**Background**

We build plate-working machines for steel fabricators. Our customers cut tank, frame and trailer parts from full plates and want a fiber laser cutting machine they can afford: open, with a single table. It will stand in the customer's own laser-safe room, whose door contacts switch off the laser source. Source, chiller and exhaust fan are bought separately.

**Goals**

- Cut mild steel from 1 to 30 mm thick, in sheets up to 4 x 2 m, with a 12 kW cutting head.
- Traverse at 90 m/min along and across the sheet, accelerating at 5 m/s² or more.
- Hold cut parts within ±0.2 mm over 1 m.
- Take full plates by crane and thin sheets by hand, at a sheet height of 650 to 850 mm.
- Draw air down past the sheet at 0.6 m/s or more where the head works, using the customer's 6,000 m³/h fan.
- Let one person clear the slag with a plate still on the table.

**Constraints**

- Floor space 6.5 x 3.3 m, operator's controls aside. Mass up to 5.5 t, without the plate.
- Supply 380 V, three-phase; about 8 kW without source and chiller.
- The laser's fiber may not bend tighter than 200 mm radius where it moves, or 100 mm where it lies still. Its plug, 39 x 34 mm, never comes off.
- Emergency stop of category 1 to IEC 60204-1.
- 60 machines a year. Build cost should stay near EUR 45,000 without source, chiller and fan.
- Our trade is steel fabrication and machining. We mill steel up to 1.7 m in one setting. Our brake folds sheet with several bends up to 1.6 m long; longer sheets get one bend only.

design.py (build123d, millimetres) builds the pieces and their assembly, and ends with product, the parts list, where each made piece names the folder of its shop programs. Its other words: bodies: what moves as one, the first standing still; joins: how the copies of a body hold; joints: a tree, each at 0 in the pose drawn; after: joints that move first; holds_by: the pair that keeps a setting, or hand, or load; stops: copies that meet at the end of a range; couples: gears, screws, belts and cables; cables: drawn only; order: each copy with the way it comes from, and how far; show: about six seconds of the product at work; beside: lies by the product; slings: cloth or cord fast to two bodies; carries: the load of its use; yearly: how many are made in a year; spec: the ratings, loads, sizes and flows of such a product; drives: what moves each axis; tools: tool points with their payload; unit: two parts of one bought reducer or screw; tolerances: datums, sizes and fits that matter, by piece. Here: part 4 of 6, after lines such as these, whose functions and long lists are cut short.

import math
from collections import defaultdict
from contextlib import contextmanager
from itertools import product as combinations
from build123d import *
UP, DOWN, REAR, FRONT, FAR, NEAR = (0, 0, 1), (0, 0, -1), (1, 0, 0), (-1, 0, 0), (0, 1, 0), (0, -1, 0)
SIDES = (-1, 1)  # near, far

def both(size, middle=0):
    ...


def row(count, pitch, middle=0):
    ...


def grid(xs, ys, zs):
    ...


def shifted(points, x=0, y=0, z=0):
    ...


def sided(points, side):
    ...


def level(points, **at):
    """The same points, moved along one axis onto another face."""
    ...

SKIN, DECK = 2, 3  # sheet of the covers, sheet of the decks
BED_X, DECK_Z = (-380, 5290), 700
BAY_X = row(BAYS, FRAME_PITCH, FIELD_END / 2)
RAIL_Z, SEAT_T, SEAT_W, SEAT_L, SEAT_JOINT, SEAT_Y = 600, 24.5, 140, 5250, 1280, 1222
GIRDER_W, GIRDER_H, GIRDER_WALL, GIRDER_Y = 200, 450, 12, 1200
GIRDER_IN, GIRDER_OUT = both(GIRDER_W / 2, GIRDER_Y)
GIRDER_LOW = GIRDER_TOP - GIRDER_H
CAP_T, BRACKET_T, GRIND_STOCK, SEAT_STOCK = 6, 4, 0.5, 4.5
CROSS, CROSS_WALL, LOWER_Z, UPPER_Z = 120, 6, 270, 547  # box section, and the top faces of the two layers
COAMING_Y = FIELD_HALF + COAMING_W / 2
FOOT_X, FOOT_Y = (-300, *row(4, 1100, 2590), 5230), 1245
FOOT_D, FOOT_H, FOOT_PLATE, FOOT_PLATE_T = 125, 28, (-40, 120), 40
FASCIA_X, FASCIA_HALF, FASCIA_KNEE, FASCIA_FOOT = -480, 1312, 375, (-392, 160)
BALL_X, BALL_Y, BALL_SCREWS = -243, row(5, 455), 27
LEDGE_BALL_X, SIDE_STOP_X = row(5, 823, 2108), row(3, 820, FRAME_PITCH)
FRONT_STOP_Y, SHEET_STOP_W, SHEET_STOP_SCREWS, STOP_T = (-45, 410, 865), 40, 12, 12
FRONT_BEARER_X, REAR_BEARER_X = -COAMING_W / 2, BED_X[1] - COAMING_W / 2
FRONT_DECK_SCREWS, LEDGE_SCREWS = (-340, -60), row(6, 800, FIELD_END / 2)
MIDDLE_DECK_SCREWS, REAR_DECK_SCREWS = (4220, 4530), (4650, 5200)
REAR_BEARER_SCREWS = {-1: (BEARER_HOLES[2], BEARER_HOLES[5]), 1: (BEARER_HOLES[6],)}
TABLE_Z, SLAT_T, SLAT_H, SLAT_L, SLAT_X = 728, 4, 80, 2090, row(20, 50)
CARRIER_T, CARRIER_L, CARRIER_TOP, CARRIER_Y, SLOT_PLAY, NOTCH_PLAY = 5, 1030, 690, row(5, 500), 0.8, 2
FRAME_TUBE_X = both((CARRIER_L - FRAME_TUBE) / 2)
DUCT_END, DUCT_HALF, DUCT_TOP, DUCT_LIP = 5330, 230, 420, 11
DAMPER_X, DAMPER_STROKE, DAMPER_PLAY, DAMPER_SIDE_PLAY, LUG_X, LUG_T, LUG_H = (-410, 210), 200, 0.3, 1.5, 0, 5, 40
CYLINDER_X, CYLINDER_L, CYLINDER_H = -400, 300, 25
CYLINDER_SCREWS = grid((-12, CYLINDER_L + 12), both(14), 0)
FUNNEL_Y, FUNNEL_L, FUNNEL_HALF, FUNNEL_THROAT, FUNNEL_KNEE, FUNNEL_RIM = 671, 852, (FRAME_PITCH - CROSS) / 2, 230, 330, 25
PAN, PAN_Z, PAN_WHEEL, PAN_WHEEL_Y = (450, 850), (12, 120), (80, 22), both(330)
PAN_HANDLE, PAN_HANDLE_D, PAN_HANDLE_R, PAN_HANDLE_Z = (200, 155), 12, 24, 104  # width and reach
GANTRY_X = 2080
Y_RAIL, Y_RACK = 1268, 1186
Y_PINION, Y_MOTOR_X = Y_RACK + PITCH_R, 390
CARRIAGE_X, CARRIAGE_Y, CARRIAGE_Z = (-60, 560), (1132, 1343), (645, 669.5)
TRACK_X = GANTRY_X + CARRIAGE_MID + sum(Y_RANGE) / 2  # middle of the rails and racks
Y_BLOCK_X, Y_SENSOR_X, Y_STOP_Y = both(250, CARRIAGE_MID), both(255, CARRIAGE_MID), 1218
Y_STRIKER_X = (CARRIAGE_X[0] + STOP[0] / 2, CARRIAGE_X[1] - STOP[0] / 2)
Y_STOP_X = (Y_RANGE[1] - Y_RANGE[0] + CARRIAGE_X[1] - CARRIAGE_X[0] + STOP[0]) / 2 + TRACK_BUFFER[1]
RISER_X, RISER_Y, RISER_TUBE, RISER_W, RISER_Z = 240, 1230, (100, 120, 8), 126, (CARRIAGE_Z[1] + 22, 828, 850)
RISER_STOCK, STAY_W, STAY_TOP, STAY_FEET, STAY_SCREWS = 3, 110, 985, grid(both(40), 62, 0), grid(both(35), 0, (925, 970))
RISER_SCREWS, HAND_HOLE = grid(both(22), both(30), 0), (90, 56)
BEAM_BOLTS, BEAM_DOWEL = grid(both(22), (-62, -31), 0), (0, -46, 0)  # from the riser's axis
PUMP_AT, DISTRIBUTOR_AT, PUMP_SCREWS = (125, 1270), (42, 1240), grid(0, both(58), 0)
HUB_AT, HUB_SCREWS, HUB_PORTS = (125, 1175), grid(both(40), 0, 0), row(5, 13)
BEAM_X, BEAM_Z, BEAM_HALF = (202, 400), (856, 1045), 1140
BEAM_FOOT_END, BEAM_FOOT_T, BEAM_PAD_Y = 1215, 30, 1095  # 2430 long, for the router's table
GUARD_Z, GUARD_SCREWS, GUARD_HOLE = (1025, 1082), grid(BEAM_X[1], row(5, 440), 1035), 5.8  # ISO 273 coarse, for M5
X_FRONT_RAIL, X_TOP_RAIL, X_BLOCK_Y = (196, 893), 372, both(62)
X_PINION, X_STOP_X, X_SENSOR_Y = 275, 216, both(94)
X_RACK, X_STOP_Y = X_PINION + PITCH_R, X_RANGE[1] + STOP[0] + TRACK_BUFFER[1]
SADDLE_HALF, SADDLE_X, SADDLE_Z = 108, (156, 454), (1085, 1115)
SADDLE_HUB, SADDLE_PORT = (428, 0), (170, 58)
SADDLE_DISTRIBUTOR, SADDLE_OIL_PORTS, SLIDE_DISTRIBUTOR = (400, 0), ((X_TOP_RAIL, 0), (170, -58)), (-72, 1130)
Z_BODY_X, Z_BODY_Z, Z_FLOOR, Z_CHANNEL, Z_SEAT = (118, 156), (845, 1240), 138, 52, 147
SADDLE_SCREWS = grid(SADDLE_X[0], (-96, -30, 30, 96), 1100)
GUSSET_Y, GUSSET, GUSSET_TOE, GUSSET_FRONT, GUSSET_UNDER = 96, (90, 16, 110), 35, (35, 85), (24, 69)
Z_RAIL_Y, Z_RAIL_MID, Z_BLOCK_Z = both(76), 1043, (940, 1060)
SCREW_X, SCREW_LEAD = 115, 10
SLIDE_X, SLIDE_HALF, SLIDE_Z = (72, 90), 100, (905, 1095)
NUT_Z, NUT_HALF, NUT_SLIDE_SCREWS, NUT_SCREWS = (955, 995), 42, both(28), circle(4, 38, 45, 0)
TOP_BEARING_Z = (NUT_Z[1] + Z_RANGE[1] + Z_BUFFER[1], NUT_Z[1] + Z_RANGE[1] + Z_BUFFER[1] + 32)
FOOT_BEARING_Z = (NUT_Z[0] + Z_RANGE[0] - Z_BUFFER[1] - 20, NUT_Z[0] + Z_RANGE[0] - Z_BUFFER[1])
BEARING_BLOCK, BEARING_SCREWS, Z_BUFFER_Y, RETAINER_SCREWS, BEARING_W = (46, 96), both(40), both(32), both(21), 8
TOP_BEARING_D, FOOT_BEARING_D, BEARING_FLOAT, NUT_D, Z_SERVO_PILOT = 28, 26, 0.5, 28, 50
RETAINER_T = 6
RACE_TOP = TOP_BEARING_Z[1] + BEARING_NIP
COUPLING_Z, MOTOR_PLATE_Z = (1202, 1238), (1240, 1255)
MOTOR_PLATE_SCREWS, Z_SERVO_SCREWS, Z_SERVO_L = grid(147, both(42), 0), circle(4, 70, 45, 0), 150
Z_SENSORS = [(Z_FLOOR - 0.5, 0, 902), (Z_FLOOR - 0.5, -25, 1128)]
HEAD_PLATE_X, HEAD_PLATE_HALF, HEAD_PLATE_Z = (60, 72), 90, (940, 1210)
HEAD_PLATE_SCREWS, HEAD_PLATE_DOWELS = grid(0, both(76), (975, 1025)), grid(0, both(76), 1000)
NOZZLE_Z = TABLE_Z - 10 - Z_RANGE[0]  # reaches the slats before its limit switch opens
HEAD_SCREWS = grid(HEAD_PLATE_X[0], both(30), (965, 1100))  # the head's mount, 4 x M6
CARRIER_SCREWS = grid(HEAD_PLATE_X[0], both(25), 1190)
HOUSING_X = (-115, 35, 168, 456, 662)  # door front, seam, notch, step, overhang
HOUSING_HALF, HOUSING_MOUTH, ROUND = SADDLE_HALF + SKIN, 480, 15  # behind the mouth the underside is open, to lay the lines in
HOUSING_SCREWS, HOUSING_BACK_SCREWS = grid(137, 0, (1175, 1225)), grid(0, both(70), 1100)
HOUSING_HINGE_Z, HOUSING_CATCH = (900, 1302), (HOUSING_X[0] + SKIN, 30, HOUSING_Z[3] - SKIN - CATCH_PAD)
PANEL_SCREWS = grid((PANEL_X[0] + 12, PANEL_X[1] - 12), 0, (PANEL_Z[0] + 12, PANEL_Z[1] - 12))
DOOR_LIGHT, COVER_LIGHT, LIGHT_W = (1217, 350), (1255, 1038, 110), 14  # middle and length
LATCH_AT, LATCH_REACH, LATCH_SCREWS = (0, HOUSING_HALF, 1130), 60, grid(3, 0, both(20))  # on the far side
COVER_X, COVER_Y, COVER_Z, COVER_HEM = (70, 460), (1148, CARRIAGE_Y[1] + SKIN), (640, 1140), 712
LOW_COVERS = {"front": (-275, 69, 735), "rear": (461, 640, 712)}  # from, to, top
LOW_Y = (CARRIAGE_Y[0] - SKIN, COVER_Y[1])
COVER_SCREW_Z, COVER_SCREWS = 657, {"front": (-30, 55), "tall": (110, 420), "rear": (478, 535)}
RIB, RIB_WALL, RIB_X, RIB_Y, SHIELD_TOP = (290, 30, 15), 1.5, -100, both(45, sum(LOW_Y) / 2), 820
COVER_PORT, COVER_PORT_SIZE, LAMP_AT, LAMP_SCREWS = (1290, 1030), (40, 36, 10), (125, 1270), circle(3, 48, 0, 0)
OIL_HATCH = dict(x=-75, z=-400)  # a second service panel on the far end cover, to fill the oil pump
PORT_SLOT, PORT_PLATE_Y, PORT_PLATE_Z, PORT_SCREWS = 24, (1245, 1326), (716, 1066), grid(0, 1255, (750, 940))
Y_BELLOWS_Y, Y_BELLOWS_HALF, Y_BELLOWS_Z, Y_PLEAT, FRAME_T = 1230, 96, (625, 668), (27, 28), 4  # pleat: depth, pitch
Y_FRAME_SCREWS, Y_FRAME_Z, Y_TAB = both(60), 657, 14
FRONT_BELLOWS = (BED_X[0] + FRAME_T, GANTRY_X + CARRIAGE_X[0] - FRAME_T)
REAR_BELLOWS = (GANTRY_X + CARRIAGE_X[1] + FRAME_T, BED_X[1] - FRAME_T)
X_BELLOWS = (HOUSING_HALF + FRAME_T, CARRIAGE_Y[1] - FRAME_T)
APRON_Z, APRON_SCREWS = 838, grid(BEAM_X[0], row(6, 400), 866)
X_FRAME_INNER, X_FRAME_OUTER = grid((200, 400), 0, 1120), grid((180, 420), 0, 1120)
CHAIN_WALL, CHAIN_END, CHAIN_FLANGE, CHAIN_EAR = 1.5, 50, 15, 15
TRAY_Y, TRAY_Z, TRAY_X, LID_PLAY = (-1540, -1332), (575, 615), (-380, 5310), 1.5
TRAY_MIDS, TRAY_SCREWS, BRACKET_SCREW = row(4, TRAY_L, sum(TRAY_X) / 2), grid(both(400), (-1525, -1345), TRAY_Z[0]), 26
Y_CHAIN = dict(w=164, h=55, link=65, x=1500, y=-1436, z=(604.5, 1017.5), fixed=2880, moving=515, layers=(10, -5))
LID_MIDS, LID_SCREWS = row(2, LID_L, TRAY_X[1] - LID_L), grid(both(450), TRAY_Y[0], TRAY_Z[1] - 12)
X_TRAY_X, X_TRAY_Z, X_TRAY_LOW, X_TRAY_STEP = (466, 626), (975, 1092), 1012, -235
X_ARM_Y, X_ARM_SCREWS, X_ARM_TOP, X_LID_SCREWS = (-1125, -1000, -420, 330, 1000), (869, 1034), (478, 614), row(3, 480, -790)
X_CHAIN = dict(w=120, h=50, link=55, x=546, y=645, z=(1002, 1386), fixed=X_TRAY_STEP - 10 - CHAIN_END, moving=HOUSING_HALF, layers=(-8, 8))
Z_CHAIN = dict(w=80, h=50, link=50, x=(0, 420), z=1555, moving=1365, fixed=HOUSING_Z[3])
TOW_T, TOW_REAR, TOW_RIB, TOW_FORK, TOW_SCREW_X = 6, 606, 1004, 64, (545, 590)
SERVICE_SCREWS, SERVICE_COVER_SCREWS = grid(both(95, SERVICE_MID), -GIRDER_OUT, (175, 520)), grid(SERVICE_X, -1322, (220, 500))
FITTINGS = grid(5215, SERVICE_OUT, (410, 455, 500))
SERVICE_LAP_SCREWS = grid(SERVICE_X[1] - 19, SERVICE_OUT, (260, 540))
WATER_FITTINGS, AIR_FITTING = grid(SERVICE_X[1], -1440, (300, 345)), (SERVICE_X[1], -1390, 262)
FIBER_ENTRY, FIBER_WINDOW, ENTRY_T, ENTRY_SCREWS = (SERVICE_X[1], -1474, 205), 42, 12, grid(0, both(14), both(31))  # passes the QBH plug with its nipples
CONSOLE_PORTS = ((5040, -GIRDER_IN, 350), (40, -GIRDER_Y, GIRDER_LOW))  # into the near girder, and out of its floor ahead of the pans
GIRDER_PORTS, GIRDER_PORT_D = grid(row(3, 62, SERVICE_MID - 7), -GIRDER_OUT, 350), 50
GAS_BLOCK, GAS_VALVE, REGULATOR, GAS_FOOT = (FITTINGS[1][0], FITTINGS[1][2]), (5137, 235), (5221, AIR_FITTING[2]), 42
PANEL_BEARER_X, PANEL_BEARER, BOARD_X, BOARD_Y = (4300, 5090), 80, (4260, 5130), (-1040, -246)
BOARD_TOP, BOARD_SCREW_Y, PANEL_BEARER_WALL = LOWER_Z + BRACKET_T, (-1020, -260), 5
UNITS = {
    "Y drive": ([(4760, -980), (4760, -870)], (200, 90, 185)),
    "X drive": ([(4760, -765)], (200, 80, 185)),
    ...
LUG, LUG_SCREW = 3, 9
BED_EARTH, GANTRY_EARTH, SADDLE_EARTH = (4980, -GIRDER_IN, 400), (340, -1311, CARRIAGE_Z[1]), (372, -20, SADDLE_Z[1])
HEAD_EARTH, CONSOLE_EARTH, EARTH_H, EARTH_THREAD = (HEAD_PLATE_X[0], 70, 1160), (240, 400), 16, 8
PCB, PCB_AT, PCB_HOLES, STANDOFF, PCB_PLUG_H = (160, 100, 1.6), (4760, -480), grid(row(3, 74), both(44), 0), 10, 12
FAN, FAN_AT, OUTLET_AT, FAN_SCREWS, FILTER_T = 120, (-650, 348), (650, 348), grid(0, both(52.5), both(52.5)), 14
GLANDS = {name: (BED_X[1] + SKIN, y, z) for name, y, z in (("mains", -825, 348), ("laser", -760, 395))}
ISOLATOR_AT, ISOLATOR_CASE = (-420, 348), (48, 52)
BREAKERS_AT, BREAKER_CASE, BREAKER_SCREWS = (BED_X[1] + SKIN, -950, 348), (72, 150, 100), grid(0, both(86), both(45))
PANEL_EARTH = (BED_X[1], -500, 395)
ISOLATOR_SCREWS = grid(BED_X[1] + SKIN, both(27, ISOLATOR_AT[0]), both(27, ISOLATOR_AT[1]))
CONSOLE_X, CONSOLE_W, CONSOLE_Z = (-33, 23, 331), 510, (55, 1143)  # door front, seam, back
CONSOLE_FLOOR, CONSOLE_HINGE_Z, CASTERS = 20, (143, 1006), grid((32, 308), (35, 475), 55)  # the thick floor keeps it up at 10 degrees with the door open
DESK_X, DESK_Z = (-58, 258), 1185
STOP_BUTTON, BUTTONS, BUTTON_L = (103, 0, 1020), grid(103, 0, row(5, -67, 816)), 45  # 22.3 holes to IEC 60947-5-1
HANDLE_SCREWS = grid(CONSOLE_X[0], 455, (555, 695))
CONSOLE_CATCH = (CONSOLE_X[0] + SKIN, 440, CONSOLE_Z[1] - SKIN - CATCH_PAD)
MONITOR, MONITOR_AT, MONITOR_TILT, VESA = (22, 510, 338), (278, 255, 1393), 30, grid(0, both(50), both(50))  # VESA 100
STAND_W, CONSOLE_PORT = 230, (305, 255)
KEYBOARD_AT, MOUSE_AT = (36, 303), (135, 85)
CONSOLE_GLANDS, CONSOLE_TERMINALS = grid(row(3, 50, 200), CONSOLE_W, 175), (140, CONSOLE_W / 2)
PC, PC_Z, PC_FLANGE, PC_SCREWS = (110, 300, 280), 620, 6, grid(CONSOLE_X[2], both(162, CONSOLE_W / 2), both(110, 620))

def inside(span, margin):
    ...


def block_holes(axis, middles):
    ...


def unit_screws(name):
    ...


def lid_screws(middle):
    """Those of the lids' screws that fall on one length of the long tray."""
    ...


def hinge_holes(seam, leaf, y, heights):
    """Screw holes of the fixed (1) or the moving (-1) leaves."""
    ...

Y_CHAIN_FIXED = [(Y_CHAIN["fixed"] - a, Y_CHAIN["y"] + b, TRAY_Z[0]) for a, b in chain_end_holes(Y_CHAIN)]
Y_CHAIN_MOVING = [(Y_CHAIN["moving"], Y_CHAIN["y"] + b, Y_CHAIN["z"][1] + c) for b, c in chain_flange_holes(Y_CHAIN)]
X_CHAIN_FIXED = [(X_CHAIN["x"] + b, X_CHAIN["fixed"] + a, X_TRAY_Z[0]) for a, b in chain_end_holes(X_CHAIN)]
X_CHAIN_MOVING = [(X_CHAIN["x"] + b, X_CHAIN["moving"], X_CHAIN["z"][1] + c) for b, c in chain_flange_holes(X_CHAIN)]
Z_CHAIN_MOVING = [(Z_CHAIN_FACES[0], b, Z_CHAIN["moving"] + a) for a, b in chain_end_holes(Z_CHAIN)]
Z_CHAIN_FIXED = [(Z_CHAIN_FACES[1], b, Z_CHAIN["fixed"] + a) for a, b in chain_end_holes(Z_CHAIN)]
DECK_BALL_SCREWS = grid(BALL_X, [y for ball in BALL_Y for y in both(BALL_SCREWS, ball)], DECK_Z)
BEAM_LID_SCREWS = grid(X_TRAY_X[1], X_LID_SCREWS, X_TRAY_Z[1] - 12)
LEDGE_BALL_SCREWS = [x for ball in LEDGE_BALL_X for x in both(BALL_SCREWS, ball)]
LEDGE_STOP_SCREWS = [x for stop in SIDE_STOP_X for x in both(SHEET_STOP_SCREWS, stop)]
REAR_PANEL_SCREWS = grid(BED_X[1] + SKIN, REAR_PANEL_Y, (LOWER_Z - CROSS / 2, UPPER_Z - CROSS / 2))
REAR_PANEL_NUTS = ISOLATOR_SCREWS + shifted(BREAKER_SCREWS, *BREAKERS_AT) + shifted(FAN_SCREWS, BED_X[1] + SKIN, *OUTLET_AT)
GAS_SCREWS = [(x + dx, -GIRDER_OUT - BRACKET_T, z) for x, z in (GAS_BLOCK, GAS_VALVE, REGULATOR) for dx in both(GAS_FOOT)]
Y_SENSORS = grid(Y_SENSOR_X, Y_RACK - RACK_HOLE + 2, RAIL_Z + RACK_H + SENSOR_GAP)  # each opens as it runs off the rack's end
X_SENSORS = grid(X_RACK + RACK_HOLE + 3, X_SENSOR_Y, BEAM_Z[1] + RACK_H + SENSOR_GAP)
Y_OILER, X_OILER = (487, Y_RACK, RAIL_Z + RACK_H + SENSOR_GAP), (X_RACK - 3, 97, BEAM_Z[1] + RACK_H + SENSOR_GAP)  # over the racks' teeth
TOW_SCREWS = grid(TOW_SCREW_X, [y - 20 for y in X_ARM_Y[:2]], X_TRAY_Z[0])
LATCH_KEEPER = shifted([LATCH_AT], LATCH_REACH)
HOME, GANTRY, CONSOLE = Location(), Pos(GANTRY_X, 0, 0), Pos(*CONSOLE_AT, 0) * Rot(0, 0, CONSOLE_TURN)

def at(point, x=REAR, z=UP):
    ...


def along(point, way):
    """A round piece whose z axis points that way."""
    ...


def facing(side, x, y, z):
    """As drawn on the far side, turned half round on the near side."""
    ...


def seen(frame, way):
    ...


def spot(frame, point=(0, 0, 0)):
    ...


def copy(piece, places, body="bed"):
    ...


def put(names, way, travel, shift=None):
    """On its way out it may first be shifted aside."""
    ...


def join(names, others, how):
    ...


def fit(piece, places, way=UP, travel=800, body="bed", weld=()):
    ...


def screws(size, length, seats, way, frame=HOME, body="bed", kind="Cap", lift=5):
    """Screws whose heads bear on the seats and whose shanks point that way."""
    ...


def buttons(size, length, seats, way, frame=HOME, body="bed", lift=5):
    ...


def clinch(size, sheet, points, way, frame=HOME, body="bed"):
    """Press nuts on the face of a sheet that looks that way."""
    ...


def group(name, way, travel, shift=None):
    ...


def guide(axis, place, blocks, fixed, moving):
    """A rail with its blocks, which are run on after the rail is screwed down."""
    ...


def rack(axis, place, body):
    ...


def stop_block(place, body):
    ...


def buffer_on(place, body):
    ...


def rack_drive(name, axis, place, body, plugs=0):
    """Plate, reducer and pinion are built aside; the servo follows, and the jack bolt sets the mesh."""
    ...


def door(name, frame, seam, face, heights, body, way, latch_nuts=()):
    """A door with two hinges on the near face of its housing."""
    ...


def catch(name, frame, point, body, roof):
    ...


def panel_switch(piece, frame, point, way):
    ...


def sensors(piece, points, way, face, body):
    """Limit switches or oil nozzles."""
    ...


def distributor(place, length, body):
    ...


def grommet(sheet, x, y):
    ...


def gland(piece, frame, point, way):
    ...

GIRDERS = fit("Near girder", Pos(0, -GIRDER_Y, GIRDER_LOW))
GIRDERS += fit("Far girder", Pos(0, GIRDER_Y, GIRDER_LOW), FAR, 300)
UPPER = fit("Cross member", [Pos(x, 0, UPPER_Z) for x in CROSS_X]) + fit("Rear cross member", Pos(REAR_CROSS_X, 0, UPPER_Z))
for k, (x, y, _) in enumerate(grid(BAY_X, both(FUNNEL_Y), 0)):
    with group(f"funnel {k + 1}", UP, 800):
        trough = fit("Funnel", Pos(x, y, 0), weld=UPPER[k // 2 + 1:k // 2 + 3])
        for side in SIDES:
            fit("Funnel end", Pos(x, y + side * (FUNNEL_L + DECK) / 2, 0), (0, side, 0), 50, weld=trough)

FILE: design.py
for side, beam in zip(SIDES, GIRDERS):
    for piece in ("Left end seat", "Left rail seat", "Right rail seat", "Right end seat"):
        fit(piece, facing(side, TRACK_X, SEAT_Y, RAIL_Z), weld=[beam])
    for x, way in zip(inside(BED_X, -CAP_T / 2), (FRONT, REAR)):
        fit("Girder cap", facing(side, x, GIRDER_Y, 0), way, 100, weld=[beam])
    fit("Foot plate", [at((x, side * FOOT_Y, GIRDER_LOW), x=FRONT if x == FOOT_X[-1] else REAR) for x in FOOT_X], (0, side, 0), 200, weld=[beam])
fit("Tray bracket", [Pos(x + u - BRACKET_SCREW, -GIRDER_OUT, TRAY_Z[0]) for x in TRAY_MIDS for u, _, _ in TRAY_SCREWS[::2]], NEAR, 100, weld=GIRDERS[:1])
fit("Side bracket", HOME, NEAR, 100, weld=GIRDERS[:1])
for k, (x, y, _) in enumerate(grid(FOOT_X, both(FOOT_Y), 0)):
    with group(f"foot {k + 1}", DOWN, 60):
        put(copy("Foot pad", Pos(x, y, 0)) + copy("Foot stud", Pos(x, y, 0)), UP, 100)
        fit("Foot nut", Pos(x, y, GIRDER_LOW - FOOT_PLATE_T - 21.5), UP, 60)

# Zone dampers
DAMPERS = []
for bay, x in enumerate(BAY_X):
    name, base, front = f"damper {bay + 1}", Pos(x + CYLINDER_X, 0, DUCT_TOP), x + LUG_X
    nuts = [along((u, 0, DUCT_TOP + CYLINDER_H), REAR) for u in (front - 5, front + LUG_T)]
    with group(name, UP, 500):
        gate = fit("Damper", Pos(x, 0, DUCT_TOP), body=name)
        fit("Damper lug", Pos(front, 0, DUCT_TOP + DAMPER_PLAY + DECK), body=name, weld=gate)
        with group(name + " cylinder", FRONT, 60):
            DAMPERS.append(put(copy("Cylinder", base) + copy("Piston", base, name), UP, 100))
            fit("Rod nut", nuts[0], REAR, 40, name)
        fit("Rod nut", nuts[1], REAR, 30, name)
    buttons(5, 8, level(CYLINDER_SCREWS, z=LUG), DOWN, base, lift=400)

# Slat table
SLATS = []
for bay, x in enumerate(BAY_X):
    with group(f"slat frame {bay + 1}", UP, 400):
        tubes = fit("Frame tube", [Pos(x + u, 0, UPPER_Z) for u in FRAME_TUBE_X])
        carriers = fit("Slat carrier", [Pos(x, y, 0) for y in CARRIER_Y], weld=tubes)
        fit("Burn shield", Pos(x, 0, 0), DOWN, 100, weld=carriers[2:3])
    for name, member in zip(tubes, UPPER[bay + 1:]):
        join([name], [member], "rests")
    slats = fit("Slat", [Pos(x + u, 0, TABLE_Z - SLAT_H) for u in SLAT_X], UP, 60)
    join(slats, carriers[::4], "rests")
    SLATS += slats

# Electrics bay and services
fit("Earth stud", along(BED_EARTH, FAR), FAR, 30)
for y, way in ((-GIRDER_OUT, NEAR), (-GIRDER_IN, FAR)):
    join(fit("Port grommet", [along(point, way) for point in level(GIRDER_PORTS, y=y)], way, 30), GIRDERS[:1], "snap")
for point, way in zip(CONSOLE_PORTS, (FAR, DOWN)):
    join(fit("Port grommet", along(point, way), way, 30), GIRDERS[:1], "snap")
fit("Mounting panel", HOME, REAR, 1200)
buttons(5, 10, grid(PANEL_BEARER_X, BOARD_SCREW_Y, BOARD_TOP), DOWN)
for name, (places, _) in UNITS.items():
    fit(name, [Pos(*xy, BOARD_TOP) for xy in places])
    buttons(4, 8, [s for xy in places for s in shifted(unit_screws(name), *xy, BOARD_TOP + LUG)], DOWN)
fit("Standoff", [Pos(*s) for s in shifted(PCB_HOLES, *PCB_AT, BOARD_TOP)], UP, 20)
fit("Output board", Pos(*PCB_AT, BOARD_TOP + STANDOFF))
buttons(3, 6, shifted(PCB_HOLES, *PCB_AT, BOARD_TOP + STANDOFF + PCB[2]), DOWN)
with group("rear panel", REAR, 200):
    back = fit("Rear panel", HOME)
    clinch(4, back, shifted(REAR_PANEL_NUTS, -SKIN), FRONT)
    clinch(6, back, shifted([PANEL_EARTH], SKIN), REAR)
    fit("Earth stud", along(PANEL_EARTH, FRONT), FRONT, 30)
    fit("Fan", Pos(BED_X[1], *FAN_AT), FRONT, 60)
    for middle, length in ((FAN_AT, 25), (OUTLET_AT, 20)):
        fit("Air filter", Pos(BED_X[1] + SKIN, *middle), REAR, 30)
        buttons(4, length, shifted(FAN_SCREWS, BED_X[1] + SKIN + FILTER_T, *middle), FRONT)
    fit("Breaker box", Pos(*BREAKERS_AT), REAR, 100)
    fit("Isolator", at((BED_X[1] + SKIN, *ISOLATOR_AT), x=FAR, z=REAR), REAR, 70)
    buttons(4, 8, shifted(ISOLATOR_SCREWS + shifted(BREAKER_SCREWS, *BREAKERS_AT), 4), FRONT)
    for point in GLANDS.values():
        gland("Gland", HOME, point, REAR)

buttons(5, 8, REAR_PANEL_SCREWS, FRONT)
fit("Service frame", HOME, NEAR, 300)
buttons(6, 12, shifted(SERVICE_SCREWS, y=-BRACKET_T), FAR)
for piece, (x, z) in (("Gas block", GAS_BLOCK), ("Gas valve", GAS_VALVE), ("Air regulator", REGULATOR)):
    fit(piece, Pos(x, -GIRDER_OUT - BRACKET_T, z), NEAR, 300)
buttons(5, 16, shifted(GAS_SCREWS, y=-LUG), FAR)
with group("service side", REAR, 300):
    wall = fit("Service side", HOME)
    clinch(4, wall, shifted(shifted(ENTRY_SCREWS, *FIBER_ENTRY), -SKIN), FRONT)
    clinch(4, wall, shifted(SERVICE_LAP_SCREWS, y=2 * SKIN), FAR)
    for piece, point in zip(("Water fitting", "Water fitting", "Air fitting"), [*WATER_FITTINGS, AIR_FITTING]):
        gland(piece, HOME, point, REAR)
buttons(4, 8, SERVICE_COVER_SCREWS[2:], FRONT)
for way in (DOWN, UP):
    fit("Entry half", at(FIBER_ENTRY, z=way), REAR, 30)
buttons(4, 16, shifted(shifted(ENTRY_SCREWS, *FIBER_ENTRY), ENTRY_T), FRONT)
with group("service cover", NEAR, 300):
    fit("Service cover", HOME)
    for point in FITTINGS:
        gland("Gas fitting", HOME, point, NEAR)
buttons(4, 8, SERVICE_COVER_SCREWS[:2], REAR)
buttons(4, 8, SERVICE_LAP_SCREWS, FAR)
for piece, x in zip(("Front tray", "Front tray", "Middle tray", "Rear tray"), TRAY_MIDS):
    if lid_screws(x):
        with group(piece, UP, 800):
            clinch(4, fit(piece, Pos(x, 0, 0)), shifted(lid_screws(x), x, SKIN), FAR)
    else:
        fit(piece, Pos(x, 0, 0))
    buttons(4, 6, shifted(TRAY_SCREWS, x, z=SKIN), DOWN)

# Y tracks and the gantry's ends. Every screw that travels goes in with medium thread locker, which is not drawn
Y_RACKS, Y_BUFFERS, Y_STRIKERS, Y_DRIVES = [], [], [], []
for name, side in zip(("Near", "Far"), SIDES):
    guide("Y", Pos(TRACK_X, side * Y_RAIL, RAIL_Z), [GANTRY_X + x - TRACK_X for x in Y_BLOCK_X], "bed", "gantry")
    Y_RACKS.append(rack("Y", facing(side, TRACK_X, Y_RACK, RAIL_Z), "bed"))
    Y_BUFFERS.append([buffer_on(at((TRACK_X + end * Y_STOP_X, side * Y_STOP_Y, RAIL_Z), x=(end, 0, 0)), "bed") for end in SIDES])
    riser = GANTRY * facing(side, RISER_X, RISER_Y, 0)
    with group(name + " carriage", UP, 400):
        with group(name + " riser", UP, 100):
            base = fit("Riser base", riser * Pos(0, 0, CARRIAGE_Z[1]), body="gantry")
            post = fit("Riser tube", riser * Pos(0, 0, RISER_Z[0]), body="gantry", weld=base)
            fit("Riser top", riser * Pos(0, 0, RISER_Z[2]), body="gantry", weld=post)
        fit(name + " carriage", GANTRY, DOWN, 100, "gantry")
        screws(10, 30, level(RISER_SCREWS, z=CARRIAGE_Z[0] + 11), UP, riser, "gantry")
        Y_STRIKERS.append([stop_block(GANTRY * at((x, side * Y_STOP_Y, CARRIAGE_Z[0]), x=way, z=DOWN), "gantry") for x, way in zip(Y_STRIKER_X, (FRONT, REAR))])
    screws(8, 25, sided(grid(block_holes("Y", Y_BLOCK_X), block_holes("Y", [Y_RAIL]), CARRIAGE_Z[1] - 9), side), DOWN, GANTRY, "gantry")
    Y_DRIVES.append(rack_drive(name.lower(), "Y", GANTRY * facing(side, Y_MOTOR_X, Y_PINION, CARRIAGE_Z[1]), "gantry"))
sensors("Limit switch", Y_SENSORS, UP, dict(z=CARRIAGE_Z[1]), "gantry")
fit("Earth stud", GANTRY * Pos(*GANTRY_EARTH), UP, 30, "gantry")
fit("Oil pump", GANTRY * Pos(*PUMP_AT, CARRIAGE_Z[1]), body="gantry")
buttons(5, 10, shifted(PUMP_SCREWS, *PUMP_AT, CARRIAGE_Z[1] + LUG), DOWN, GANTRY, "gantry")
for side in SIDES:
    distributor(GANTRY * facing(side, *DISTRIBUTOR_AT, CARRIAGE_Z[1]), 10, "gantry")
    sensors("Oil nozzle", sided([Y_OILER], side), UP, dict(z=CARRIAGE_Z[1]), "gantry")
fit("Signal hub", GANTRY * Pos(*HUB_AT, CARRIAGE_Z[1]), body="gantry")
buttons(4, 8, shifted(HUB_SCREWS, *HUB_AT, CARRIAGE_Z[1] + LUG), DOWN, GANTRY, "gantry")

# Beam and X axis
with group("beam", UP, 500):
    fit("Beam", GANTRY, body="gantry")
    fit("Bellows ledge", GANTRY, FRONT, 100, "gantry")
    buttons(5, 10, shifted(APRON_SCREWS, -SKIN), REAR, GANTRY, "gantry", lift=60)
    guide("X", GANTRY * at((X_TOP_RAIL, 0, BEAM_Z[1]), x=FAR), X_BLOCK_Y, "gantry", "saddle")
    guide("X", GANTRY * at((X_FRONT_RAIL[0], 0, X_FRONT_RAIL[1]), x=FAR, z=FRONT), X_BLOCK_Y, "gantry", "saddle")
    X_RACK_COPY = rack("X", GANTRY * at((X_RACK, 0, BEAM_Z[1]), x=FAR), "gantry")
    X_BUFFERS = [buffer_on(GANTRY * at((X_STOP_X, end * X_STOP_Y, BEAM_Z[1]), x=(0, end, 0)), "gantry") for end in SIDES]
    fit("Tray arm", [GANTRY * Pos(BEAM_X[1], y, 0) for y in X_ARM_Y], REAR, 100, "gantry")
    screws(6, 16, grid(BEAM_X[1] + BRACKET_T, [y + 25 for y in X_ARM_Y], X_ARM_SCREWS), FRONT, GANTRY, "gantry")
    fit("Rack guard", GANTRY, UP, 100, "gantry")
    buttons(5, 10, shifted(GUARD_SCREWS, SKIN), FRONT, GANTRY, "gantry")
for k, side in enumerate(SIDES):
    riser = GANTRY * facing(side, RISER_X, RISER_Y, RISER_Z[2])
    # Dowels are m6 in reamed H7 holes, and drawn at their nominal size
    join(fit("Dowel 10x50", riser * Pos(*BEAM_DOWEL) * Pos(0, 0, -20), UP, 60, "gantry"), [f"Riser top-{k + 1}"], "press")
    screws(12, 45, level(BEAM_BOLTS, z=BEAM_FOOT_T), DOWN, riser, "gantry")
with group("beam tray", REAR, 300):
    channel = fit("Near beam tray", GANTRY, body="gantry")
    clinch(4, channel, shifted(BEAM_LID_SCREWS, -SKIN), FRONT, GANTRY, "gantry")
    grommet(channel, X_TRAY_X[0], -COVER_PORT[0])
fit("Far beam tray", GANTRY, REAR, 300, "gantry")
buttons(4, 6, grid(X_ARM_TOP, [y - 20 for y in X_ARM_Y], X_TRAY_Z[0] + SKIN), DOWN, GANTRY, "gantry")
with group("saddle", (-1, 0, 1), 400):
    fit("Saddle plate", GANTRY, body="saddle")
    fit("Saddle gusset", [GANTRY * Pos(SADDLE_X[0], y, SADDLE_Z[1]) for y in both(GUSSET_Y)], body="saddle")
    screws(6, 30, grid([SADDLE_X[0] + x for x in GUSSET_UNDER], both(GUSSET_Y), SADDLE_Z[0] + 12), UP, GANTRY, "saddle")
    X_STRIKER = stop_block(GANTRY * at((X_STOP_X, 0, SADDLE_Z[0]), x=FAR, z=DOWN), "saddle")
    fit("Z body", GANTRY, FRONT, 100, "saddle")
    sensors("Z limit switch", Z_SENSORS, REAR, dict(x=Z_BODY_X[1]), "saddle")
    screws(8, 20, level(SADDLE_SCREWS, x=Z_SEAT), REAR, GANTRY, "saddle")
    screws(6, 20, grid(Z_SEAT, both(GUSSET_Y), [SADDLE_Z[1] + z for z in GUSSET_FRONT]), REAR, GANTRY, "saddle")
screws(6, 25, grid(block_holes("X", [X_TOP_RAIL]), block_holes("X", X_BLOCK_Y), SADDLE_Z[1] - 12), DOWN, GANTRY, "saddle")
screws(6, 16, grid(Z_SEAT, block_holes("X", X_BLOCK_Y), block_holes("X", [X_FRONT_RAIL[1]])), REAR, GANTRY, "saddle")
X_DRIVE = rack_drive("cross", "X", GANTRY * at((X_PINION, 0, SADDLE_Z[1]), x=FAR), "saddle", plugs=180)
sensors("Limit switch", X_SENSORS, UP, dict(z=SADDLE_Z[1]), "saddle")
sensors("Oil nozzle", [X_OILER], UP, dict(z=SADDLE_Z[1]), "saddle")
distributor(GANTRY * Pos(*SADDLE_DISTRIBUTOR, SADDLE_Z[1]), 12, "saddle")
fit("Earth stud", GANTRY * Pos(*SADDLE_EARTH), UP, 30, "saddle")
SADDLE_HUB_AT = GANTRY * at((*SADDLE_HUB, SADDLE_Z[1]), x=FAR)
fit("Signal hub", SADDLE_HUB_AT, body="saddle")
buttons(4, 8, level(HUB_SCREWS, z=LUG), DOWN, SADDLE_HUB_AT, "saddle")

# Z axis
for y in Z_RAIL_Y:
    guide("Z", GANTRY * at((Z_BODY_X[0], y, Z_RAIL_MID), x=UP, z=FRONT), [z - Z_RAIL_MID for z in Z_BLOCK_Z], "saddle", "slide")
SCREW = GANTRY * Pos(SCREW_X, 0, 0)
TOP_RACES, FOOT_RACE = [SCREW * Pos(0, 0, RACE_TOP - k * BEARING_W) for k in (2, 1)], SCREW * Pos(0, 0, FOOT_BEARING_Z[0] + BEARING_FLOAT)
with group("ball screw", FRONT, 300):
    put(copy("Ball screw", SCREW, "screw") + copy("Ball nut", SCREW * at((0, 0, NUT_Z[1]), z=DOWN), "slide"), UP, 100)
    fit("Nut bracket", SCREW * Pos(0, 0, NUT_Z[0]), DOWN, 200, "slide")
    screws(5, 20, level(NUT_SCREWS, z=NUT_Z[1] + 10), DOWN, SCREW, "slide")
    with group("top bearing", UP, 100):
        fit("Top bearing block", SCREW * Pos(0, 0, TOP_BEARING_Z[0]), body="saddle")
        for race in TOP_RACES:
            put(copy("Top outer ring", race, "saddle") + copy("Top inner ring", race, "screw"), UP, 40)
        Z_TOP_BUFFERS = fit("Z buffer", [SCREW * along((0, y, TOP_BEARING_Z[0]), DOWN) for y in Z_BUFFER_Y], DOWN, 20, "saddle")
    fit("Bearing nut", SCREW * Pos(0, 0, RACE_TOP), UP, 50, "screw")
    fit("Bearing retainer", SCREW * Pos(0, 0, RACE_TOP), UP, 40, "saddle")
    buttons(4, 12, grid(0, RETAINER_SCREWS, RACE_TOP + RETAINER_T), DOWN, SCREW, "saddle")
    with group("foot bearing", DOWN, 60):
        fit("Foot bearing block", SCREW * Pos(0, 0, FOOT_BEARING_Z[0]), body="saddle")
        _, inner = put(copy("Foot outer ring", FOOT_RACE, "saddle") + copy("Foot inner ring", FOOT_RACE, "screw"), DOWN, 40)
        fit("Bearing retainer", SCREW * Pos(0, 0, FOOT_BEARING_Z[0] - RETAINER_T), DOWN, 40, "saddle")
        buttons(4, 12, grid(0, RETAINER_SCREWS, FOOT_BEARING_Z[0] - RETAINER_T), UP, SCREW, "saddle")
        Z_FOOT_BUFFERS = fit("Z buffer", [SCREW * Pos(0, y, FOOT_BEARING_Z[1]) for y in Z_BUFFER_Y], UP, 20, "saddle")
    join([inner], ["Ball screw-1"], "press")
    fit("Coupling", SCREW * Pos(0, 0, COUPLING_Z[0]), UP, 50, "screw")
screws(6, 50, grid(8 - BEARING_BLOCK[0] / 2, BEARING_SCREWS, (sum(TOP_BEARING_Z) / 2, sum(FOOT_BEARING_Z) / 2)), REAR, SCREW, "saddle")
fit("Motor plate", SCREW * Pos(0, 0, MOTOR_PLATE_Z[0]), body="saddle")
screws(6, 20, level(MOTOR_PLATE_SCREWS, z=MOTOR_PLATE_Z[1] - 7), DOWN, GANTRY, "saddle")
Z_MOTOR = SCREW * Pos(0, 0, MOTOR_PLATE_Z[1]) * Rot(0, 0, 180)
put(copy("Z servo", Z_MOTOR, "saddle") + copy("Z rotor", Z_MOTOR, "screw"), UP, 100)
join(["Coupling-1"], ["Ball screw-1", "Z rotor-1"], "clamp")
screws(5, 16, level(Z_SERVO_SCREWS, z=5), DOWN, Z_MOTOR, "saddle")
fit("Slide plate", GANTRY, FRONT, 300, "slide")
screws(4, 16, grid(SLIDE_X[0] + 6, block_holes("Z", Z_RAIL_Y), block_holes("Z", Z_BLOCK_Z)), REAR, GANTRY, "slide")
screws(6, 20, grid(SLIDE_X[0] + 9, NUT_SLIDE_SCREWS, sum(NUT_Z) / 2), REAR, GANTRY, "slide")
join(fit("Dowel 8x24", [GANTRY * along(s, REAR) for s in level(HEAD_PLATE_DOWELS, x=HEAD_PLATE_X[0] + 2)], FRONT, 40, "slide"), ["Slide plate-1"], "press")
HEAD = GANTRY * Pos(0, 0, NOZZLE_Z)
with group("head", FRONT, 300):
    fit("Head plate", GANTRY, body="slide")
    fit("Earth stud", GANTRY * along(HEAD_EARTH, FRONT), FRONT, 30, "slide")
    fit("Chain lifter", GANTRY, FRONT, 100, "slide")
    buttons(5, 12, shifted(CARRIER_SCREWS, -DECK), REAR, GANTRY, "slide")
    distributor(GANTRY * at((HEAD_PLATE_X[0], *SLIDE_DISTRIBUTOR), x=FAR, z=FRONT), 12, "slide")
    head = [name for piece in ("Head body", "Sensing cone", "Nozzle", "Fiber plug") for name in copy(piece, HEAD, "slide")]
    put(head + copy("Ceramic ring", HEAD * Pos(0, 0, 15), "slide") + copy("Focus lens", HEAD, "lens"), FRONT, 200)
    screws(6, 16, level(HEAD_SCREWS, x=HEAD_PLATE_X[1] - 7), FRONT, GANTRY, "slide")
screws(6, 25, level(HEAD_PLATE_SCREWS, x=HEAD_PLATE_X[0]), REAR, GANTRY, "slide")

# Head housing
with group("housing", UP, 800):
    roof = fit("Housing roof", GANTRY, body="saddle")
    for name, side in zip(("Near", "Far"), SIDES):
        with group(name + " housing side", (0, side, 0), 100):
            wall = fit(name + " housing side", GANTRY, body="saddle", weld=roof)
            seats = X_FRAME_INNER + (PANEL_SCREWS + hinge_holes(HOUSING_X[1], 1, 0, HOUSING_HINGE_Z) if side < 0 else [])
            clinch(4, wall, level(seats, y=side * SADDLE_HALF), (0, -side, 0), GANTRY, "saddle")
            if side > 0:
                clinch(5, wall, level(X_CHAIN_MOVING + LATCH_KEEPER, y=SADDLE_HALF), NEAR, GANTRY, "saddle")
    fit("Housing back", GANTRY, DOWN, 500, "saddle", weld=["Near housing side-1", "Far housing side-1"])
    fit("Chain post", GANTRY, UP, 100, "saddle", weld=roof)
    HOUSING_MAGNET = catch("Housing", GANTRY, HOUSING_CATCH, "saddle", roof)
buttons(5, 10, level(HOUSING_BACK_SCREWS, x=HOUSING_X[3]), FRONT, GANTRY, "saddle")
for side in SIDES:
    buttons(5, 10, level(HOUSING_SCREWS, y=side * HOUSING_HALF), (0, -side, 0), GANTRY, "saddle")

# Cable carriers
SLINGS = []


def hang(piece, place, ends, body, between, way, travel, how):
    """A bellows or a carrier with the two ends that it comes with."""
    name = copy(piece, place, body)
    fast = [end for piece, place, owner in ends for end in copy(piece, place, owner)]
    put(name + fast, way, travel)
    join(name, fast, how)
    SLINGS.append([*name, *between])


hang("Z chain", GANTRY * at((sum(Z_CHAIN["x"]) / 2, 0, Z_CHAIN["z"]), x=DOWN, z=FRONT),
     [("Z chain end", GANTRY * at((Z_CHAIN["x"][0], 0, Z_CHAIN["moving"]), x=UP, z=FRONT), "slide"),
      ("Z chain end", GANTRY * at((Z_CHAIN["x"][1], 0, Z_CHAIN["fixed"]), x=UP, z=REAR), "saddle")], "saddle", ("saddle", "slide"), UP, 300, "snap")
buttons(5, 10, Z_CHAIN_MOVING, FRONT, GANTRY, "slide")
buttons(5, 10, Z_CHAIN_FIXED, REAR, GANTRY, "saddle")
hang("X chain", GANTRY * at((X_CHAIN["x"], X_CHAIN["y"], sum(X_CHAIN["z"]) / 2), x=NEAR),
     [("X chain end", GANTRY * at((X_CHAIN["x"], X_CHAIN["fixed"], X_CHAIN["z"][0]), x=FAR), "gantry"),
      ("X chain flange", GANTRY * at((X_CHAIN["x"], X_CHAIN["moving"], X_CHAIN["z"][1]), x=FAR), "saddle")], "gantry", ("gantry", "saddle"), FAR, 1700, "snap")
buttons(5, 10, X_CHAIN_FIXED, UP, GANTRY, "gantry")
buttons(5, 20, shifted(X_CHAIN_MOVING, y=CHAIN_FLANGE), NEAR, GANTRY, "saddle")
hang("Y chain", Pos(Y_CHAIN["x"], Y_CHAIN["y"], sum(Y_CHAIN["z"]) / 2),
     [("Y chain end", at((Y_CHAIN["fixed"], Y_CHAIN["y"], Y_CHAIN["z"][0]), x=FRONT), "bed"),
      ("Y chain flange", GANTRY * at((Y_CHAIN["moving"], Y_CHAIN["y"], Y_CHAIN["z"][1]), x=FRONT), "gantry")], "bed", ("bed", "gantry"), FRONT, 3400, "snap")
buttons(5, 10, Y_CHAIN_FIXED, UP)
fit("Tow arm", GANTRY, UP, 200, "gantry")
buttons(6, 12, shifted(TOW_SCREWS, z=SKIN + TOW_T), DOWN, GANTRY, "gantry")
buttons(5, 20, shifted(Y_CHAIN_MOVING, -CHAIN_FLANGE), REAR, GANTRY, "gantry")
for x in LID_MIDS:
    fit("Tray lid", Pos(x, 0, 0))
    buttons(4, 6, shifted(LID_SCREWS, x, -SKIN), FAR)

# Bellows and gantry covers
for name, side in zip(("Near", "Far"), SIDES):
    y, inward = side * Y_BELLOWS_Y, (0, -side, 0)
    for piece, span, end, bed_x, carriage_x in (("Front bellows", FRONT_BELLOWS, 1, BED_X[0], CARRIAGE_X[0]), ("Rear bellows", REAR_BELLOWS, -1, BED_X[1], CARRIAGE_X[1])):
        moving = GANTRY * at((carriage_x, y, 0), x=(end, 0, 0))
        hang(piece, Pos(span[0], y, 0), [("Bed frame", at((bed_x, y, 0), x=(-end, 0, 0)), "bed"), ("Carriage frame", moving, "gantry")], "gantry", ("bed", "gantry"), UP, 120, "glue")
        buttons(5, 10, grid(Y_TAB, Y_FRAME_SCREWS, CARRIAGE_Z[1] + FRAME_T), DOWN, moving, "gantry")
        buttons(4, 10, grid(bed_x - end * CAP_T, [y + d for d in Y_FRAME_SCREWS], Y_FRAME_Z), (end, 0, 0))
    riser = GANTRY * facing(side, RISER_X, RISER_Y, 0)
    fit("Cover stay", riser, UP, 100, "gantry")
    buttons(6, 12, level(STAY_FEET, z=RISER_Z[2] + BRACKET_T), DOWN, riser, "gantry")
    with group(name + " port plate", UP, 500):
        grommet(fit("Port plate", GANTRY * facing(side, COVER_X[1] + SKIN / 2, 0, 0), body="gantry"), COVER_X[1], side * COVER_PORT[0])
    start = min(side * v for v in X_BELLOWS)
    frames = [("Beam frame", GANTRY * Pos(0, side * v - FRAME_T * (side * end < 0), 0), owner) for v, end, owner in zip(X_BELLOWS, SIDES, ("saddle", "gantry"))]
    hang("Beam bellows", GANTRY * Pos(0, start, 0), frames, "saddle", ("gantry", "saddle"), UP, 400, "glue")
    buttons(4, 8, level(X_FRAME_INNER, y=side * X_BELLOWS[0]), inward, GANTRY, "saddle")
    fit("Riser shield", GANTRY * facing(side, sum(COVER_X) / 2, LOW_Y[0], 0), FRONT, 600, "gantry")
    with group(name + " end cover", UP, 700, (0, 2.5, 0) if side > 0 else None):  # the far one's press nuts pass outside the bellows' frame
        wrap = fit(name + " end cover", GANTRY, body="gantry")
        clinch(4, wrap, sided(level(PORT_SCREWS, x=COVER_X[1] - SKIN), side), FRONT, GANTRY, "gantry")
        top = fit(name + " cover top", GANTRY, inward, 300, "gantry", weld=wrap)
        fit("Bellows collar", GANTRY * Pos(0, side * (COVER_Y[0] - DECK / 2), 0), inward, 100, "gantry", weld=top)
        if side < 0:
            fit("Chain box", GANTRY, NEAR, 100, "gantry", weld=wrap)
        else:
            clinch(4, top, shifted(LAMP_SCREWS, *LAMP_AT, COVER_Z[1] - SKIN), DOWN, GANTRY, "gantry")
            clinch(4, wrap, shifted(PANEL_SCREWS, y=CARRIAGE_Y[1], **OIL_HATCH), NEAR, GANTRY, "gantry")
        join(fit("Cover window", GANTRY * at((COVER_X[0] + SKIN, side * COVER_LIGHT[0], COVER_LIGHT[1]), z=FAR), REAR, 30, "gantry"), wrap, "glue")
    buttons(4, 6, level(X_FRAME_OUTER, y=side * COVER_Y[1]), inward, GANTRY, "gantry")
    buttons(5, 8, level(STAY_SCREWS, y=COVER_Y[1] - RISER_Y), NEAR, riser, "gantry")
    buttons(4, 6, sided(level(PORT_SCREWS, x=COVER_X[1] + SKIN), side), FRONT, GANTRY, "gantry")
    middle = GANTRY * Pos(0, side * sum(LOW_Y) / 2, 0)
    with group(name + " low cover", UP, 300):
        hood = fit("Front low cover", middle, body="gantry")
        fit("Cover rib", [GANTRY * Pos(RIB_X, side * y, LOW_COVERS["front"][2]) for y in RIB_Y], body="gantry", weld=hood)
    fit("Rear low cover", middle, REAR, 250, "gantry")
    for y, way in zip(LOW_Y, ((0, side, 0), inward)):
        buttons(5, 10, grid([x for pair in COVER_SCREWS.values() for x in pair], side * y, COVER_SCREW_Z), way, GANTRY, "gantry")
fit("Beam tray lid", GANTRY, UP, 100, "gantry")
buttons(4, 6, shifted(BEAM_LID_SCREWS, SKIN), FRONT, GANTRY, "gantry")
fit("Service panel", GANTRY * Pos(0, -HOUSING_HALF, 0), NEAR, 100, "saddle")
buttons(4, 6, level(PANEL_SCREWS, y=-HOUSING_HALF - SKIN), FAR, GANTRY, "saddle")
fit("Service panel", GANTRY * Pos(OIL_HATCH["x"], COVER_Y[1] + SKIN, OIL_HATCH["z"]), FAR, 100, "gantry")
buttons(4, 6, shifted(PANEL_SCREWS, y=COVER_Y[1] + SKIN, **OIL_HATCH), NEAR, GANTRY, "gantry")
HOUSING_DOOR = door("Housing door", GANTRY, HOUSING_X[1], -HOUSING_HALF, HOUSING_HINGE_Z, "saddle", FRONT, level(shifted(LATCH_SCREWS, *LATCH_AT), y=SADDLE_HALF))
join(fit("Door window", GANTRY * Pos(HOUSING_X[0] + SKIN, 0, DOOR_LIGHT[0]), REAR, 20, "housing door"), ["Housing door-1"], "glue")
KEEPER = fit("Latch keeper", GANTRY * along(LATCH_KEEPER[0], FAR), FAR, 20, "saddle")[0]
LATCH = put(copy("Latch base", GANTRY * Pos(*LATCH_AT), "housing door") + copy("Latch hook", GANTRY * Pos(*LATCH_AT), "latch"), UP, 60)
buttons(4, 6, shifted(shifted(LATCH_SCREWS, *LATCH_AT), y=2), NEAR, GANTRY, "housing door")
LAMP = GANTRY * Pos(*LAMP_AT, COVER_Z[1])
lamp = [name for piece, z in (("Lamp pole", 0), ("Green lens", 330), ("Lamp spacer", 380), ("Amber lens", 400), ("Lamp spacer", 450), ("Red lens", 470)) for name in copy(piece, LAMP * Pos(0, 0, z), "gantry")]
put(lamp, UP, 100)
buttons(4, 8, level(LAMP_SCREWS, z=3), DOWN, LAMP, "gantry")

# Decks and slag pans
fit("Middle deck", HOME)
for name, side in zip(("Near", "Far"), SIDES):
    fit(name + " rear deck", HOME)
    fit(name + " ledge", HOME, UP, 50)
    buttons(5, 8, grid([*MIDDLE_DECK_SCREWS, *REAR_DECK_SCREWS], side * COAMING_Y, DECK_Z) + grid(REAR_BEARER_X, REAR_BEARER_SCREWS[side], DECK_Z), DOWN)
with group("front deck", UP, 700):
    deck = fit("Front deck", HOME)
    for side in SIDES:
        fit("Fascia cheek", Pos(0, side * (FASCIA_HALF + DECK / 2), 0), (0, side, 0), 100, weld=deck)
    fit("Fascia apron", at((FASCIA_X, 0, FASCIA_KNEE), x=FAR, z=(FASCIA_KNEE - FASCIA_FOOT[1], 0, FASCIA_FOOT[0] - FASCIA_X)), DOWN, 300, weld=deck)
buttons(5, 8, grid(FRONT_DECK_SCREWS, both(COAMING_Y), DECK_Z) + grid(LEDGE_SCREWS, -COAMING_Y, DECK_Z), DOWN)
fit("Ball transfer", [at((BALL_X, y, DECK_Z), x=FAR) for y in BALL_Y] + [Pos(x, COAMING_Y, DECK_Z) for x in LEDGE_BALL_X], UP, 50)
buttons(5, 10, shifted(DECK_BALL_SCREWS + grid(LEDGE_BALL_SCREWS, COAMING_Y, DECK_Z), z=2), DOWN)
fit("Side stop", [at((x, COAMING_Y, DECK_Z), x=NEAR) for x in SIDE_STOP_X], UP, 50)
buttons(5, 20, grid(LEDGE_STOP_SCREWS, COAMING_Y, DECK_Z + STOP_T), DOWN)
fit("Front stop", [Pos(FRONT_BEARER_X, y, DECK_Z) for y in FRONT_STOP_Y], UP, 60)
buttons(5, 20, grid(FRONT_BEARER_X, [y for stop in FRONT_STOP_Y for y in both(SHEET_STOP_SCREWS, stop)], DECK_Z + STOP_T), DOWN)
PANS = []
for k, (x, side) in enumerate(combinations(BAY_X, SIDES)):
    place = facing(side, x, FUNNEL_Y, 0)
    with group(f"pan {k + 1}", (0, side, 0), 1400):
        pan = fit("Slag pan", place)
        PANS += pan + fit("Pan handle", place * Pos(0, PAN[1] / 2, PAN_HANDLE_Z), (0, side, 0), 50, weld=pan)
        for piece, depth, way, weld in (("Weld nut", -DECK, DOWN, pan), ("Pan wheel", 0, UP, ())):
            for end in SIDES:
                axles = [place * along((end * PAN[0] / 2, y, PAN_WHEEL[0] / 2), (end, 0, 0)) * along((0, 0, depth), way) for y in PAN_WHEEL_Y]
                PANS += fit(piece, axles, seen(axles[0], UP), 30, weld=weld)

STAND = CONSOLE * Pos(*MONITOR_AT) * Rot(0, MONITOR_TILT, 0)

with group("console", seen(CONSOLE, NEAR), 800):
    floor = fit("Console floor", CONSOLE)
    fit("Earth stud", CONSOLE * Pos(*CONSOLE_EARTH, CONSOLE_Z[0] + CONSOLE_FLOOR), UP, 30)
    shell = fit("Console body", CONSOLE, UP, 100, weld=floor)
    clinch(4, shell, hinge_holes(CONSOLE_X[1], 1, SKIN, CONSOLE_HINGE_Z), FAR, CONSOLE)
    roof = fit("Console roof", CONSOLE, UP, 100, weld=shell)
    desk = fit("Desk", CONSOLE, UP, 100, weld=shell)
    fit("Monitor stand", STAND, UP, 100, weld=roof)
    CONSOLE_MAGNET = catch("Console", CONSOLE, CONSOLE_CATCH, "bed", roof)
    terminals = CONSOLE * Pos(*CONSOLE_TERMINALS, CONSOLE_Z[0] + CONSOLE_FLOOR)
    fit("Terminal row", terminals, seen(CONSOLE, FRONT), 400)
    buttons(4, 8, level(unit_screws("Terminal row"), z=LUG), DOWN, terminals, lift=60)
    for point in CASTERS:
        put(copy("Caster fork", CONSOLE * Pos(*point)) + copy("Caster wheel", CONSOLE * Pos(*point)), DOWN, 30)
    fit("Computer", CONSOLE * Pos(CONSOLE_X[2] - SKIN, CONSOLE_W / 2, PC_Z), seen(CONSOLE, FRONT), 400)
    buttons(4, 8, PC_SCREWS, FRONT, CONSOLE)
    for piece, point in zip(("Stop button", "Key switch", "Green button", "Green button", "Green button", "Red button"), [STOP_BUTTON, *BUTTONS]):
        panel_switch(piece, CONSOLE, point, NEAR)
    for point in CONSOLE_GLANDS:
        gland("Gland", CONSOLE, point, FAR)
    gland("Gland", CONSOLE, (*CONSOLE_PORT, CONSOLE_Z[1]), UP)
    fit("Monitor", STAND, seen(STAND, FRONT), 100)
    buttons(4, 10, level(VESA, x=BRACKET_T), FRONT, STAND)
    CONSOLE_DOOR = door("Console door", CONSOLE, CONSOLE_X[1], 0, CONSOLE_HINGE_Z, "bed", seen(CONSOLE, FRONT))
    fit("Handle", CONSOLE * Pos(*[sum(v) / 2 for v in zip(*HANDLE_SCREWS)]), seen(CONSOLE, FRONT), 60, "console door")
    buttons(5, 10, shifted(HANDLE_SCREWS, SKIN), FRONT, CONSOLE, "console door")
join(fit("Keyboard", CONSOLE * Pos(*KEYBOARD_AT, DESK_Z), UP, 30) + fit("Mouse", CONSOLE * Pos(*MOUSE_AT, DESK_Z), UP, 20), desk, "rests")


# ---------------------------------------------------------------- cables and hoses
# Supply rails
#   3 x 380 V and neutral, 16 A, all in 2.5 mm2: mains cord > isolator > breaker C16 > line filter > two contactors in series > terminal row > Y and X drives
#   220 V, 3 A, in 1 mm2: terminal row, behind the contactors > first breaker C6 > Z drive
#   220 V, 4 A, in 1 mm2: breaker C16 > second breaker C6 > power supply, and terminal row > console power cable > computer and monitor
#   24 V, 20 A in fused branches: power supply > safety relay, output board, fan, and motion controller > valve island, head (4 A)
#   earth: mains cord > earth terminal of the isolator > studs on rear panel and bed > terminal row > mounting panel, and studs on gantry, saddle, head plate and console
# Drivers and inputs
#   near and far Y servo, X servo: one drive each; motor cable 4 x 2.5 mm2 (25 A peak, with its earth core) and encoder cable
#   Z servo: Z drive; motor cable 4 x 0.75 mm2 with a pair for the brake; encoder cable
#   Z brake: output board > a contactor's auxiliary contact > Z motor cable, so that it falls in when the drives are cut
#   focus motor, height and window sensors: motion controller, 19-core head cable
#   Y limit switches, lamp, oil pump: gantry hub > terminal row > controller and output board; X and Z limit switches: saddle hub > controller
#   gas selector: output board; proportional valve and damper valves: motion controller; fan: 24 V rail; computer: Ethernet to the controller
#   stop button, key switch, reset: console safety cable > safety relay, for a stop of category 1 (IEC 60204-1). Its instant contacts open the laser's
#     interlock and start the drives' quick stop (0.1 s, into their braking resistors); 0.3 s later its delayed ones drop safe torque off and both contactors.
#     A drive that has lost its power shorts its motor's windings, so that no axis coasts
#   laser source, chiller and exhaust fan stand apart: laser control cable and duct end at the rear panel; fiber, water and shop air at the service box
# Cables are drawn with all their cores in one sheath, and without plugs and ties
CABLES = []
POWER, SIGNAL, CONTROL, SAFETY, MAINS, EARTH = "orange rubber", "#6a3fa0 rubber", "grey rubber", "red rubber", "black rubber", "green-yellow rubber"
AIR, PIPE, OIL, FIBER = "blue plastic", "copper", "white plastic", "#e0b818 plastic"


def route(d, finish, *legs):
    """A cable through corners, leg by leg as (body, frame, corners). A corner's fourth number is its radius, else just over 3 d."""
    corners = [(body, Vector(*spot(frame, c[:3])), c[3] if len(c) > 3 else 3.1 * d) for body, frame, points in legs for c in points]
    ways = [(b[1] - a[1]).normalized() for a, b in zip(corners, corners[1:])]
    marks = [(*corners[0][:2], ways[0])]
    for (body, corner, radius), before, after in zip(corners[1:], ways, ways[1:]):
        turn = math.radians(before.get_angle(after))
        start, end = corner - before * radius * math.tan(turn / 2), corner + after * radius * math.tan(turn / 2)
        middle = [(body, corner + (after - before).normalized() * radius * (1 / math.cos(turn / 2) - 1), (before + after).normalized())] if radius > 100 and turn > 1 else []
        marks += [mark for mark in [(body, start, before), *middle, (body, end, after)] if (mark[1] - marks[-1][1]).length > 1]
    marks.append((*corners[-1][:2], ways[-1]))
    CABLES.append({"d": d, "finish": finish, "through": [[body, [round(v, 1) for v in point], [round(v, 3) for v in way]] for body, point, way in marks]})


def plug(name, end, across=0, which=0):
    """The front (-1), middle (0) or rear (1) terminals on top of a unit in the bay."""
    if name == "Output board":
        return (PCB_AT[0] + across, PCB_AT[1] + end * 33, BOARD_TOP + STANDOFF + PCB[2] + PCB_PLUG_H)
    (x, y), (length, _, height) = UNITS[name][0][which], UNITS[name][1]
    return (x + end * (length / 2 - 14), y + across, BOARD_TOP + height - 4 * (end == 0 and name != "Terminal row"))


def link(d, finish, start, end, height):
    """From one unit's top over to another's."""
    route(d, finish, ("bed", HOME, [start, (*start[:2], height), (*end[:2], height), end]))


def terminal(way, end=0):
    return plug("Terminal row", end, row(24, 12)[way])


# In the bay
ISOLATOR_X, ISOLATOR_Z, OUTSIDE = BED_X[1] - 36, ISOLATOR_AT[1], BED_X[1] + 85
_, y, z = GLANDS["mains"]
route(13, MAINS, ("bed", HOME, [(OUTSIDE + 175, y, 6.5), (OUTSIDE, y, 6.5), (OUTSIDE, y, z), (5130, y, z), (5130, ISOLATOR_AT[0], ISOLATOR_Z), (BED_X[1] - ISOLATOR_CASE[1], *ISOLATOR_AT)]))
(x, y, z), lane = shifted([BREAKERS_AT], -BREAKER_CASE[0])[0], ISOLATOR_AT[0] + 80
